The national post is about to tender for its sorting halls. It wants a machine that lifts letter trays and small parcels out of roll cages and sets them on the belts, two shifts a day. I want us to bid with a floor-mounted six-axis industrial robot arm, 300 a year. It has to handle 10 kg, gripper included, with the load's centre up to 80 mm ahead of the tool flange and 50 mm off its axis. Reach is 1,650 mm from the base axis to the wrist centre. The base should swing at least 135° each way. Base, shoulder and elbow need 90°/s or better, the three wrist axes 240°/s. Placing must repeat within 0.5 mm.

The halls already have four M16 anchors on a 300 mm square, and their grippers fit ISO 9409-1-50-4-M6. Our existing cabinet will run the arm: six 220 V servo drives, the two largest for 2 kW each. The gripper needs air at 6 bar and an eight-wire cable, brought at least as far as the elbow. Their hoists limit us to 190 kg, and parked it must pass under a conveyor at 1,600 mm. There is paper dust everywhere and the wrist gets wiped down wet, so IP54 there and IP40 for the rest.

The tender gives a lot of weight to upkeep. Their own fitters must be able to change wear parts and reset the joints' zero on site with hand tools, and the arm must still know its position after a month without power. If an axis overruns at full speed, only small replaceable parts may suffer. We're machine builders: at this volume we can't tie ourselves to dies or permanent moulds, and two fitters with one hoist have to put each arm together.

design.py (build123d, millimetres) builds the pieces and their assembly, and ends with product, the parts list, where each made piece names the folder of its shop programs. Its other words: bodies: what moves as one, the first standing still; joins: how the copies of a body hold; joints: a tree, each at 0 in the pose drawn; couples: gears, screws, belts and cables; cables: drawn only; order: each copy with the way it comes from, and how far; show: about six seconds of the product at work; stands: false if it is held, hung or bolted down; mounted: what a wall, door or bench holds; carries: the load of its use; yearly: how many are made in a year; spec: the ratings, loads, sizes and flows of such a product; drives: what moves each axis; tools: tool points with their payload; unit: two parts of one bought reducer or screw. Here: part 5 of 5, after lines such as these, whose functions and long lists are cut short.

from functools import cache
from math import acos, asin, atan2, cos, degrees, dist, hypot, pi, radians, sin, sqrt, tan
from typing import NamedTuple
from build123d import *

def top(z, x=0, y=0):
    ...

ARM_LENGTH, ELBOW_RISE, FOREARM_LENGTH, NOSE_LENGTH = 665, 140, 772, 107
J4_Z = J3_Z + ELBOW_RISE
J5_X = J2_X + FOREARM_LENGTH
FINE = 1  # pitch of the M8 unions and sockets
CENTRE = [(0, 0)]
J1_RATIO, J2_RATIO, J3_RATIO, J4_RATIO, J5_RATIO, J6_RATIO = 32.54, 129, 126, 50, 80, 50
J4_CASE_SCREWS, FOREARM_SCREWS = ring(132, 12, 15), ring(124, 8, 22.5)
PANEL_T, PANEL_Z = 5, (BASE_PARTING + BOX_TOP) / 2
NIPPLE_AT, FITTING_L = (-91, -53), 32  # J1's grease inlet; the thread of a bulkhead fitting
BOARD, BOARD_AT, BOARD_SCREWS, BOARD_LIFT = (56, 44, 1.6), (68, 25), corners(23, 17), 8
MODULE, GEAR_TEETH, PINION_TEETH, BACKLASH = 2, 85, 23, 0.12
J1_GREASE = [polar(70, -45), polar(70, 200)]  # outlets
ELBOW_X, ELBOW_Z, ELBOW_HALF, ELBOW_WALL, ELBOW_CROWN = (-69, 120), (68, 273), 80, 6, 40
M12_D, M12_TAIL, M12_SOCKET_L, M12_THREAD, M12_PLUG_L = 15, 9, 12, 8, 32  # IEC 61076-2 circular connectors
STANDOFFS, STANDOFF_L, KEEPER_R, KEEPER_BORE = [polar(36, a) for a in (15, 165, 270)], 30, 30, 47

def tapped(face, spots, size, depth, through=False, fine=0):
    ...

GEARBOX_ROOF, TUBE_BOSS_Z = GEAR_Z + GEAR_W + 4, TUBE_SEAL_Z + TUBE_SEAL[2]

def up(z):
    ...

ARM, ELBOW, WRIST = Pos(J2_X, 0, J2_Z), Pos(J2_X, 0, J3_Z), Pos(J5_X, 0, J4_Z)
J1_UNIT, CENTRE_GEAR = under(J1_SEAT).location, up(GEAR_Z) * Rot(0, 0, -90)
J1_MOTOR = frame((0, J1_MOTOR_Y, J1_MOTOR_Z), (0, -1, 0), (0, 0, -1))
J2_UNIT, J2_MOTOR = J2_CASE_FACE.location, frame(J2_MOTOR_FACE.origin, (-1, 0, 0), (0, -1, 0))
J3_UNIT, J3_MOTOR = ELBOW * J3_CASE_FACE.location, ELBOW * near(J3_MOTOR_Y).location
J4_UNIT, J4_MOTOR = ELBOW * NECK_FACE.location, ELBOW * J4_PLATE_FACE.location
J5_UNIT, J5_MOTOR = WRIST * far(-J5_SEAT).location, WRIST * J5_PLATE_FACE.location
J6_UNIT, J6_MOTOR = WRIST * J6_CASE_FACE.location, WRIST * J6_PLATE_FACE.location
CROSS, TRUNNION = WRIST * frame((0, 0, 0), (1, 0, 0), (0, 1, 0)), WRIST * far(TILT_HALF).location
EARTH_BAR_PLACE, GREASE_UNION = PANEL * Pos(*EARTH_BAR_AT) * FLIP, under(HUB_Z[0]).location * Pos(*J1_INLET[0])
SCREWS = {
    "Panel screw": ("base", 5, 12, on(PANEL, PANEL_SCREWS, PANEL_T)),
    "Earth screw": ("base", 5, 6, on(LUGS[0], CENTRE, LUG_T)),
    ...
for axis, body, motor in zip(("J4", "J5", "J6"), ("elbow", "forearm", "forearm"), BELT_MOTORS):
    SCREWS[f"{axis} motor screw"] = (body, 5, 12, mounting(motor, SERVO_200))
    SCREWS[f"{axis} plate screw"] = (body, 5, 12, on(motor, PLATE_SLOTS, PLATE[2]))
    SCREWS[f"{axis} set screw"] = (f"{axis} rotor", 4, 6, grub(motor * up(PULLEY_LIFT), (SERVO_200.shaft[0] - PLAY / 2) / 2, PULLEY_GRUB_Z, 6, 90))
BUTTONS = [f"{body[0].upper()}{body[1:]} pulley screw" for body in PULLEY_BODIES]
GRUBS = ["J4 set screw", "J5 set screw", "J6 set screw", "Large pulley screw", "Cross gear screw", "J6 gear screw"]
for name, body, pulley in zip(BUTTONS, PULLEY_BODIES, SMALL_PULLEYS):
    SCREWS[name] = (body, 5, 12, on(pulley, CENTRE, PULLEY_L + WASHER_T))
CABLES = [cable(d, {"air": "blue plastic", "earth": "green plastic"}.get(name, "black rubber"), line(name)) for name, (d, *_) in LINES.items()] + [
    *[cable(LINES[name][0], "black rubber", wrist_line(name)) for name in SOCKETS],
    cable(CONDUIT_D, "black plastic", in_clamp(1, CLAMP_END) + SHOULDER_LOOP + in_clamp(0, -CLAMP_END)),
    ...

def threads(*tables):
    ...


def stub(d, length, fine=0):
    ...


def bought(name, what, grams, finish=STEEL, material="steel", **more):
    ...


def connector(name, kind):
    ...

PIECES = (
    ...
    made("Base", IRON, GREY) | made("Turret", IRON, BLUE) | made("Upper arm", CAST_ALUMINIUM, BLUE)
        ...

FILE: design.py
    | bought("Motor grommet", "split grommet with strain relief for a 22 mm hole, 2 cables", 5, "black rubber", "rubber NBR")
    | bought("Conduit holder", "flanged socket for corrugated conduit NW 23", 30, "black plastic", "PA6")
    | bought("Conduit insert", "split rubber clamp insert for corrugated conduit NW 23", 14, "black rubber", "rubber NBR")
    | bought("Tube liner", "push-in edge bush for a 44 mm bore", 8, "black plastic", "PA6")
    | bought("Sleeve insert", "split grommet insert 30x5, 4 cables", 4, "black rubber", "rubber NBR")
    | bought("Harness clip", "rubber-lined P-clip DIN 3016 25x15", 18, "zinc steel") | bought("Sleeve clip", "rubber-lined P-clip DIN 3016 13x15", 11, "zinc steel")
    | connector("Wrist power", "M-coded, 6 poles with earth, 630 V 8 A") | connector("Wrist encoder", "A-coded, 8 poles, shielded, 30 V 2 A")
    | bought("Earth lug", "serrated ring terminal M5 for 4 mm2", 2, "tin", "copper")
    | bought("Earth bar", "earth bar, 9 ways for 4 mm2", 35, "brass", "brass")
    | bought("Air union", "push-in bulkhead union M8x1 for 4 mm air hose", 14, "nickel", "brass", threads=stub(8, FITTING_L, FINE))
    | bought("Tool socket", "bulkhead socket M8x1, 8 poles, 30 V 1.5 A", 14, "nickel", "brass", threads=stub(8, FITTING_L, FINE))
    | bought("Grease nipple", "bulkhead grease nipple M8x1 with check valve, for 6 mm hose", 14, "zinc steel", threads=stub(8, FITTING_L, FINE))
    | bought("Grease union", "union M8x1 for 6 mm grease hose", 9, "nickel", "brass", threads=stub(8, 8, FINE))
    | bought("Bush spacer", "hexagon spacer M4x30, male and female", 10, "zinc steel", threads=stub(4, 10) + threads(tapped(top(STANDOFF_L), CENTRE, 4, 8)))
    | bought("Board spacer", "hexagon spacer M3x8, male and female", 2, "nickel", "brass", threads=stub(3, PANEL_T) + threads(tapped(top(BOARD_LIFT), CENTRE, 3, 6)))
    | bought("Backup cell", "lithium cell ER26500 3.6 V 8.5 Ah, with fused leads and plug", 55, "#1765b8 plastic", "plastic")
    | bought("Power connector", "heavy-duty connector size 10B, modular: 20 poles 16 A, 12 poles 10 A and two earth terminals, 250 V, with latches", 260, "#6b6b66 paint", "aluminium")
    | bought("Encoder socket", "circular socket M28, 26 poles, shielded", 70, "nickel", "brass")
    | {name: {"bought": f"{'ISO7380' if name in BUTTONS else 'ISO4026' if name in GRUBS else 'ISO4762'} M{d}x{length}", "finish": "blackened steel"} for name, (_, d, length, _) in SCREWS.items()}
)


def copies(name, *numbers):
    return [f"{name}-{n}" for n in numbers or range(1, len(SCREWS[name][3]) + 1)]


def firsts(*names):
    return [f"{name}-1" for name in names]


def motor_case(name, n=1):
    return [f"{name} {part}-{n}" for part in ("stator", "brake", "encoder")]


def rv_case(axis):
    return [f"{axis} reducer case-1", *copies(f"{axis} main bearing", 1, 2)]


def wave_case(axis):
    return firsts(f"{axis} circular spline", f"{axis} output bearing")


def pulley(n):
    return [f"Small pulley-{n}", f"Pulley washer-{n}"]


def plug_break(half):
    return [copy for kind in ("power", "encoder") for copy in copies(f"Wrist {kind} {half}", 1, 2)]


BODIES = {
    "base": firsts("Base", "J1 reducer carrier", "J1 input bearing", "Cable tube", "Base floor"),
    "turret": firsts("Turret", "Tub lid", "Stop washer", "Tube seal", "Bearing 6812 outer", "Motor seal", "Harness clamp", "Conduit insert", "Motor O-ring", "J1 O-ring", "J2 O-ring")
    + copies("Grease plug", 1, 2, 7) + copies("Lift lid", 1, 2) + ["Harness clip-2"] + rv_case("J1") + rv_case("J2") + motor_case("Main motor", 1) + motor_case("Main motor", 2),

    "J1 gear": firsts("Centre gear", "J1 reducer input", "Bearing 6812 inner"),
    "J1 rotor": firsts("Main motor rotor", "Pinion", "Pinion washer"),
    "J2 rotor": ["Main motor rotor-2", "J2 input gear-1", "Seal washer-1"],
    "upper arm": firsts("Upper arm", "J2 reducer carrier", "J3 reducer carrier", "Stop block", "Shoulder stop", "Stop pad", "Elbow buffer") + copies("Shoulder buffer", 1, 2)
    + copies("Arm dowel", 1, 2) + copies("Stop dowel", 1, 2, 3, 4) + copies("Conduit insert", 2, 3) + ["Earth lug-3"]
    + copies("Core plug", 1, 2) + copies("Hub O-ring", 1, 2) + copies("Drain O-ring", 1, 2) + copies("Harness clamp", 2, 3) + copies("Grease plug", 3, 4),
    "elbow": firsts("Elbow housing", "Elbow cover", "Elbow pointer", "Motor plate", "J4 belt", "Bearing 6808 outer", "Ring mark", "Port cap", "Port bush", "Port grommet", "J3 O-ring")
    + firsts("Elbow hatch", "Conduit holder", "Motor grommet", "Bearing keeper", "Sleeve bush", "Sleeve insert", "Sleeve plate", "Socket rail")
    + copies("Bush spacer", 1, 2, 3) + plug_break("socket") + plug_break("plug")
    + copies("Grease plug", 5, 6, 8) + ["Motor seal-2", "Air union-2", "Tool socket-2"] + rv_case("J3") + wave_case("J4") + motor_case("J3 motor") + motor_case("J4 motor"),
    "J3 rotor": firsts("J3 motor rotor", "J3 input gear") + ["Seal washer-2"],
    "J4 rotor": ["J4 motor rotor-1", *pulley(1)],
    "J4 input": firsts("J4 wave generator", "J4 drive tube", "Large pulley", "Bearing 6808 inner") + copies("Drive key", 1, 2),
    "forearm": firsts("Forearm", "J4 flexspline", "J4 flange", "Flange mark", "Forearm dowel", "J4 sleeve", "Sleeve clip", "Wrist hatch", "Hatch gasket", "J5 belt", "J6 belt")
    + firsts("Sleeve hub", "Sleeve head", "Wrist mark") + copies("Wrist gasket", 1, 2) + copies("Wrist cover", 1, 2) + copies("Motor plate", 2, 3) + ["Bearing 6812 outer-2"] + wave_case("J5") + motor_case("Wrist motor", 1) + motor_case("Wrist motor", 2),
    "J5 rotor": ["Wrist motor rotor-1", *pulley(2)],
    "J6 rotor": ["Wrist motor rotor-2", *pulley(3)],
    "J5 input": ["J5 wave generator-1", *pulley(4)],
    "wrist": firsts("Tilting body", "J5 flexspline", "Trunnion", "Wrist seal") + ["Bearing 6812 inner-2", "Output dowel-3"] + copies("Grease plug", 9, 10)
    + copies("Bearing 6902 outer", 1, 2) + wave_case("J6"),
    "cross shaft": firsts("Cross shaft", "Bearing spacer", "Key", "Gear key", "Shim", "Mitre gear") + copies("Bearing 6902 inner", 1, 2) + pulley(5),
    "J6 input": ["J6 wave generator-1", "Mitre gear-2"],
    "flange": firsts("J6 flexspline", "Tool flange") + copies("Output dowel", 1, 2),
}
for name, (body, *_) in SCREWS.items():
    BODIES[body] += copies(name)

UP, DOWN, NEAR, FAR, AHEAD, BACK = [0, 0, 1], [0, 0, -1], [0, -1, 0], [0, 1, 0], [1, 0, 0], [-1, 0, 0]


def hinge(name, parent, child, place, axis, travel=None):
    return {"name": name, "type": "hinge", "on": parent, "moves": child, "at": list(place.position), "axis": axis} | ({"range": travel} if travel else {})


def shaft(body, parent, place, axis):
    return hinge(body, parent, body, place, axis)


def put(names, way=None, travel=60):
    return {"put": [names] if isinstance(names, str) else names} | ({"from": way, "travel": travel} if way else {})


def drive_in(*names):
    """A step for each set of screws that point one way."""
    steps = {}
    for name in names:
        _, _, length, seats = SCREWS[name]
        for copy, place in zip(copies(name), seats):
            way = tuple(round(v, 4) for v in place.z_axis.direction)
            steps.setdefault((name, way), put([], list(way), length + 3))["put"].append(copy)
    return list(steps.values())


def group(name, *steps):
    return {"group": name, "steps": list(steps)}


def bearing(size, n=1):
    return [f"Bearing {size} outer-{n}", f"Bearing {size} inner-{n}"]


def whole_motor(name, n=1):
    return motor_case(name, n) + [f"{name} rotor-{n}"]


def belt_motor(axis, name, n, plate, way):
    return group(f"{axis} motor", put(whole_motor(name, n)), put(f"Motor plate-{plate}", way, 40), *drive_in(f"{axis} motor screw"), put(f"Small pulley-{plate}", way, 30),
                 *drive_in(f"{axis} set screw"))


def close_pulley(n, way):
    return [put(f"Pulley washer-{n}", way, 10), *drive_in(BUTTONS[n - 1])]


ORDER = [
    group("centre gear", put("Centre gear-1"), put(bearing(6812), UP, 20)),
    group("J1 reducer", put(rv_case("J1") + firsts("J1 reducer carrier", "J1 input bearing", "J1 reducer input")), put("Base dowel-1", DOWN, 15),
          put("J1 O-ring-1", UP, 30), put("@centre gear", UP), *drive_in("Centre gear screw")),
    group("J1 motor", put(whole_motor("Main motor", 1)), put("Motor O-ring-1", DOWN), put("Pinion-1", DOWN), put("Pinion washer-1", DOWN), *drive_in("Pinion screw")),
    group("J2 motor", put(whole_motor("Main motor", 2)), put("J2 input gear-1", NEAR), put("Seal washer-1", NEAR), *drive_in("J2 input screw")),
    group("turret", put("Turret-1"), put("Tube seal-1", UP, 20), put("@J1 reducer", DOWN, 80), put("Stop washer-1", DOWN, 10),
          *drive_in("J1 case screw", "J1 stop screw"), put(copies("Grease plug", 1, 2, 7), UP, 15)),
    put("Base-1"), put("Stop post-1", UP, 20), *drive_in("Stop post screw"),
    put(["Carrier O-ring-1", "Drain O-ring-3"], UP, 70), put("Base mark-1", AHEAD, 10), put("@turret", UP, 90), *drive_in("J1 carrier screw"),
    put("Tube O-ring-1", DOWN, 20), put("Cable tube-1", DOWN, 160), *drive_in("Cable tube screw"), put("Tube liner-1", UP, 20),
    put(["Tube liner-2", "Harness clip-1", "Earth lug-2", "Grease union-1"], DOWN, 20), put("Harness clip-2", FAR, 20), *drive_in("Base clip screw", "Base earth screw", "Turret clip screw"),
    put("@J1 motor", UP, 80), *drive_in("J1 motor screw"), put("Tub lid-1", UP, 20), *drive_in("Tub lid screw"),
    group("J2 reducer", put(rv_case("J2") + ["J2 reducer carrier-1"]), put("Arm dowel-1", NEAR, 15), put("J2 O-ring-1", FAR, 30)),
    put("Motor seal-1", FAR, 30), put("@J2 reducer", NEAR), *drive_in("J2 case screw"), put("@J2 motor", FAR, 130), *drive_in("J2 motor screw"),
    group("upper arm", put("Upper arm-1"),
          put(copies("Core plug", 1, 2) + copies("Stop dowel", 1, 2, 3, 4) + copies("Hub O-ring", 1, 2) + copies("Drain O-ring", 1, 2), FAR, 20),
          put(firsts("Stop block", "Shoulder stop"), FAR, 20), *drive_in("Stop block screw", "Shoulder stop screw"), put(firsts("Stop pad", "Elbow buffer") + copies("Shoulder buffer", 1, 2), FAR, 50),
          put(["Earth lug-3", *copies("Conduit insert", 2, 3)], FAR, 20), put(copies("Harness clamp", 2, 3), FAR, 40), *drive_in("Arm clamp screw", "Arm earth screw")),
    put("@upper arm", NEAR), *drive_in("Shoulder screw"), put("Conduit insert-1", FAR, 20), put("Harness clamp-1", FAR, 40), *drive_in("Mast clamp screw"),
    group("J3 motor", put(whole_motor("J3 motor")), put("J3 input gear-1", NEAR), put("Seal washer-2", NEAR, 80), *drive_in("J3 input screw")),
    group("J4 reducer", put(wave_case("J4") + firsts("J4 flexspline", "J4 wave generator")), put("Ring mark-1", NEAR, 10)),
    group("drive tube", put("J4 drive tube-1"), put(bearing(6808), BACK, 40), put(copies("Drive key", 1, 2), UP, 10)),
    group("sleeve", put("J4 sleeve-1"), put("Sleeve hub-1", AHEAD, 240), put("Sleeve head-1", NEAR, 20)),
    belt_motor("J4", "J4 motor", 1, 1, BACK),
    group("J3 reducer", put(rv_case("J3") + ["J3 reducer carrier-1"]), put("Arm dowel-2", NEAR, 15), put("J3 O-ring-1", FAR, 30)),
    group("J4 flange", put("J4 flange-1"), put("Forearm dowel-1", AHEAD, 20), put("Flange mark-1", NEAR, 10), *drive_in("Mark screw")),
    group("socket rail", put("Socket rail-1"), put(plug_break("socket"), UP, 20)),
    group("elbow", put("Elbow housing-1"), put("Motor seal-2", FAR, 30), put("@J3 reducer", NEAR), *drive_in("J3 case screw"),
          put("@J3 motor", FAR, 130), *drive_in("J3 motor screw"), put("Elbow pointer-1", NEAR, 10), *drive_in("Pointer screw", "Bonding screw"),
          put(["Port bush-1", "Grease plug-5"], NEAR, 20), put("Port cap-1", NEAR, 20), put(["Port grommet-1", "Motor grommet-1", "Grease plug-8"], FAR, 20),
          put("Conduit holder-1", FAR, 20), *drive_in("Holder screw"), put(["Air union-2", "Tool socket-2"], AHEAD, 40),
          {"put": ["@socket rail"], "path": [[0, -ELBOW_HALF + 20, 0], [0, 0, -20], [200, 0, 0]]}, *drive_in("Rail screw"),
          put("@J4 reducer", AHEAD, 40), *drive_in("J4 case screw"), put("@drive tube", BACK, 230), put(["Bearing keeper-1", "Sleeve insert-1"], BACK, 40), put("Sleeve plate-1", BACK, 40),
          *drive_in("Grip screw"), put(copies("Bush spacer", 1, 2, 3), BACK, 20), put("Large pulley-1", BACK, 40), put("Large pulley screw-1", FAR, 70), put("Grease plug-6", FAR, 20),
          put("@J4 motor", BACK, 170), *drive_in("J4 plate screw"), put("J4 belt-1", BACK, 20), *close_pulley(1, BACK), put("@J4 flange", AHEAD, 20), *drive_in("J4 output screw"),
          put("@sleeve", AHEAD, 290), *drive_in("Sleeve hub screw"), put("Sleeve bush-1", BACK, 20), *drive_in("Bush screw")),
    put("@elbow", FAR), *drive_in("Elbow screw"), put(copies("Grease plug", 3, 4), NEAR, 20),
    group("J6 reducer", put(wave_case("J6") + firsts("J6 flexspline", "J6 wave generator")), put("Mitre gear-2", BACK, 30), *drive_in("J6 gear screw")),
    group("tool flange", put("Tool flange-1"), put(copies("Output dowel", 1, 2), BACK, 15)),
    group("cross shaft", put("Trunnion-1"), put(bearing(6812, 2), NEAR, 40), put(bearing(6902, 1), NEAR, 20), put("Bearing spacer-1", FAR, 30), put(bearing(6902, 2), FAR, 20),
          put("Wrist seal-1", NEAR, 20), put("Cross shaft-1", NEAR, 70), put("Gear key-1", AHEAD, 10), put("Mitre gear-1", NEAR, 30),
          *drive_in("Cross gear screw"), put("Shim-1", FAR, 30), put("Key-1", AHEAD, 10)),
    belt_motor("J5", "Wrist motor", 1, 2, NEAR), belt_motor("J6", "Wrist motor", 2, 3, FAR),
    group("tilting body", put("Tilting body-1"), put("Grease plug-9", UP, 20), put("Grease plug-10", DOWN, 20)),
    group("forearm", put("Forearm-1"), put("@tilting body", AHEAD, 120), put(wave_case("J5") + firsts("J5 flexspline", "J5 wave generator"), NEAR), put("Output dowel-3", FAR, 120),
          *drive_in("J5 case screw", "J5 output screw"), put("@J6 reducer", AHEAD), *drive_in("J6 case screw"), put("@tool flange", AHEAD, 20), *drive_in("Tool flange screw"),
          put("@cross shaft", FAR, 80), *drive_in("Trunnion screw"), put("Wrist mark-1", UP, 10), *drive_in("Wrist mark screw"), put("Small pulley-4", NEAR, 30), put("Small pulley-5", FAR, 30),
          put("@J5 motor", NEAR, 130), put("@J6 motor", FAR, 130), *drive_in("J5 plate screw", "J6 plate screw"), put("J5 belt-1", NEAR, 20), put("J6 belt-1", FAR, 20),
          *close_pulley(2, NEAR), *close_pulley(4, NEAR), *close_pulley(3, FAR), *close_pulley(5, FAR)),
    put("@forearm", AHEAD, 260), *[{"put": [copy], "path": [[35, 0, 0], [0, u, v]]} for copy, (u, v) in zip(copies("Forearm screw"), FOREARM_SCREWS)],
    put("Sleeve clip-1", FAR, 90), *drive_in("Sleeve screw"), *[{"put": [copy], "path": [[0, 0, M12_THREAD + 1], [0, 50, 0]]} for copy in plug_break("plug")],
    put("Wrist gasket-1", NEAR, 30), put("Wrist cover-1", NEAR, 30), put("Wrist gasket-2", FAR, 30), put("Wrist cover-2", FAR, 30), *drive_in("Near cover screw", "Far cover screw"),
    put("Hatch gasket-1", UP, 20), put("Wrist hatch-1", UP, 20), *drive_in("Hatch screw"), put("Elbow cover-1", BACK, 40), *drive_in("Elbow cover screw"),
    put("Elbow hatch-1", FAR, 20), *drive_in("Elbow hatch screw"),
    group("rear panel", put("Rear panel-1"), put(firsts("Power connector", "Encoder socket", "Air union", "Tool socket", "Grease nipple"), BACK, 40), *drive_in("Connector screw", "Socket screw"),
          put(["Earth lug-1", "Earth bar-1", *copies("Cell pad", 1, 2)], AHEAD, 20), *drive_in("Earth screw", "Earth bar screw"),
          put(copies("Board spacer", 1, 2, 3, 4), AHEAD, 10), put("Backup board-1", AHEAD, 20), *drive_in("Board screw"),
          put("Backup cell-1", AHEAD, 30), put("Backup cell-2", AHEAD, 30), put("Cell clamp-1", AHEAD, 40), *drive_in("Cell clamp screw")),
    put("@rear panel", BACK), *drive_in("Panel screw"),
    put("Base floor-1", DOWN, 20), *drive_in("Floor screw"), put("Lift lid-1", NEAR, 20), put("Lift lid-2", FAR, 20), *drive_in("Lift lid screw"),
]

product = {
    "name": "Six-axis industrial robot arm, 10 kg, 1650 mm",
    "yearly": 300,
    "pieces": PIECES,
    "bodies": BODIES,
    "joins": [
        ["Tube seal-1", "Turret-1", "press"], ["Motor seal-1", "Turret-1", "press"], ["Motor seal-2", "Elbow housing-1", "press"],
        ["Wrist seal-1", "Trunnion-1", "press"], *[[copy, "Trunnion-1", "press"] for copy in copies("Bearing 6902 outer", 1, 2)],
        ["Bearing 6812 inner-1", "Centre gear-1", "press"], ["Bearing 6812 inner-2", "Trunnion-1", "press"], ["Bearing 6808 inner-1", "J4 drive tube-1", "press"],
        *[[copy, "Upper arm-1", "press"] for copy in copies("Core plug", 1, 2) + copies("Stop dowel", 1, 2, 3, 4)],
        ["Base dowel-1", "J1 reducer carrier-1", "press"], ["Arm dowel-1", "J2 reducer carrier-1", "press"], ["Arm dowel-2", "J3 reducer carrier-1", "press"],
        ["Forearm dowel-1", "J4 flange-1", "press"], ["Output dowel-3", "Tilting body-1", "press"],
        *[[copy, "Tool flange-1", "press"] for copy in copies("Output dowel", 1, 2)], *[[copy, "Cable tube-1", "press"] for copy in copies("Tube liner", 1, 2)],
        ["Base mark-1", "Base-1", "glue"], ["Ring mark-1", "J4 circular spline-1", "glue"], *[[copy, "Rear panel-1", "glue"] for copy in copies("Cell pad", 1, 2)],
        ["Sleeve hub-1", "J4 sleeve-1", "weld"], ["Sleeve head-1", "J4 sleeve-1", "weld"], ["Sleeve insert-1", "Elbow housing-1", "press"],
        ["Port bush-1", "Elbow housing-1", "snap"], ["Port cap-1", "Port bush-1", "snap"], ["Port grommet-1", "Elbow housing-1", "snap"], ["Motor grommet-1", "Elbow housing-1", "snap"],
        *[[copy, "Stop block-1", "glue"] for copy in firsts("Stop pad", "Elbow buffer")], *[[copy, "Shoulder stop-1", "glue"] for copy in copies("Shoulder buffer", 1, 2)],
    ],
    "joints": [
        hinge("J1", "base", "turret", J1_UNIT, UP, [-155, 155]),
        hinge("J2", "turret", "upper arm", J2_UNIT, FAR, [-65, 140]),
        hinge("J3", "upper arm", "elbow", J3_UNIT, NEAR, [-75, 110]),
        hinge("J4", "elbow", "forearm", J4_UNIT, AHEAD, [-180, 180]),
        hinge("J5", "forearm", "wrist", WRIST, FAR, [-115, 115]),
        hinge("J6", "wrist", "flange", J6_UNIT, AHEAD, [-360, 360]),
        shaft("J1 gear", "turret", CENTRE_GEAR, UP), shaft("J1 rotor", "turret", J1_MOTOR, UP),
        shaft("J2 rotor", "turret", J2_MOTOR, FAR), shaft("J3 rotor", "elbow", J3_MOTOR, NEAR),
        shaft("J4 input", "elbow", J4_UNIT, AHEAD), shaft("J4 rotor", "elbow", J4_MOTOR, AHEAD),
        shaft("J5 input", "forearm", J5_UNIT, FAR), shaft("J5 rotor", "forearm", J5_MOTOR, FAR),
        shaft("J6 input", "wrist", J6_UNIT, AHEAD), shaft("cross shaft", "wrist", TRUNNION, FAR), shaft("J6 rotor", "forearm", J6_MOTOR, FAR),
    ],
    "couples": [
        {"follows": "J1 gear", "drive": "J1", "ratio": -J1_RATIO, "between": ["J1 reducer input-1", "J1 reducer carrier-1"], "unit": True},
        {"follows": "J1 rotor", "drive": "J1 gear", "ratio": -GEAR_TEETH / PINION_TEETH, "between": ["Pinion-1", "Centre gear-1"]},
        {"follows": "J2 rotor", "drive": "J2", "ratio": J2_RATIO, "between": ["J2 input gear-1", "J2 reducer carrier-1"], "unit": True},
        {"follows": "J3 rotor", "drive": "J3", "ratio": -J3_RATIO, "between": ["J3 input gear-1", "J3 reducer carrier-1"], "unit": True},
        {"follows": "J4 input", "drive": "J4", "ratio": -J4_RATIO, "between": ["J4 wave generator-1", "J4 flexspline-1"], "unit": True},
        {"follows": "J4 rotor", "drive": "J4 input", "between": ["Small pulley-1", "Large pulley-1"], "belt": "J4 belt-1"},
        {"follows": "J5 input", "drive": "J5", "ratio": -J5_RATIO, "between": ["J5 wave generator-1", "J5 flexspline-1"], "unit": True},
        {"follows": "J5 rotor", "drive": "J5 input", "between": ["Small pulley-2", "Small pulley-4"], "belt": "J5 belt-1"},
        {"follows": "J6 input", "drive": "J6", "ratio": -J6_RATIO, "between": ["J6 wave generator-1", "J6 flexspline-1"], "unit": True},
        {"follows": "cross shaft", "drive": "J6 input", "ratio": -1, "between": ["Mitre gear-1", "Mitre gear-2"]},
        {"follows": "J6 rotor", "drive": "cross shaft", "between": ["Small pulley-3", "Small pulley-5"], "belt": "J6 belt-1"},
    ],
    # Rated: motor torque x ratio x 0.8 (RV) or 0.7 (strain wave), or the reducer's own rating where that is less.
    # At top speed the motors turn at 2,200, 3,140, 2,810, 3,030, 4,000 and 2,850 rpm, of the 5,000 that they allow.
    "drives": [
        {"joint": "J1", "by": ["Main motor stator-1", "Main motor rotor-1"], "rated": 490, "peak": 1200, "speed": 110, "brake": True},
        {"joint": "J2", "by": ["Main motor stator-2", "Main motor rotor-2"], "rated": 660, "peak": 1500, "speed": 146, "brake": True},
        {"joint": "J3", "by": ["J3 motor stator-1", "J3 motor rotor-1"], "rated": 240, "peak": 600, "speed": 134, "brake": True},
        {"joint": "J4", "by": ["J4 motor stator-1", "J4 motor rotor-1"], "rated": 50, "peak": 120, "speed": 273, "brake": True},
        {"joint": "J5", "by": ["Wrist motor stator-1", "Wrist motor rotor-1"], "rated": 24, "peak": 51, "speed": 300, "brake": True},
        {"joint": "J6", "by": ["Wrist motor stator-2", "Wrist motor rotor-2"], "rated": 20, "peak": 44, "speed": 342, "brake": True, "with": "J5"},
    ],
    "tools": [{"on": "Tool flange-1", "at": [J5_X + NOSE_LENGTH, 0, J4_Z], "payload_kg": 10}],
    "carries": [{"on": ["Tool flange-1"], "newtons": 100}],
    "cables": CABLES,
    # The harness is drawn in and clamped before the covers and the rear panel go on, and the grease is filled last; the order lists neither
    "order": ORDER,
    "show": [
        {"move": {"J1": -50, "J2": 35, "J3": -15, "J5": 40}, "seconds": 1.2},
        {"move": {"J2": 50, "J3": -5, "J5": 35, "J6": 90}, "seconds": 0.6},
        {"move": {"J2": -15, "J3": 20, "J5": 100}, "seconds": 1},
        {"move": {"J1": 110, "J4": 120, "J5": -50, "J6": -180}, "seconds": 1.6},
        {"move": {"J2": 45, "J3": -10, "J4": 0, "J5": 35}, "seconds": 1},
        {"move": {"J1": 0, "J2": 0, "J3": 0, "J5": 0, "J6": 0}, "seconds": 1.3},
    ],
    "stands": False,
    "mounted": ["Base-1"],
    "spec": {"grams": 170000, "size": [1382, None, 1421], "mates": [["Tool flange-1", "PCD 50"], ["Base-1", "holes 300"]],
             "loads": [{"on": "Tool flange-1", "newtons": 200}],  # the payload at 2 g
             "flows": [{"of": "grease", "bar": 0.3, "in": list((GREASE_UNION * up(12)).position), "out": [*J1_GREASE[0], GEARBOX_ROOF - 1], "bore": 4}]},  # through J1
}
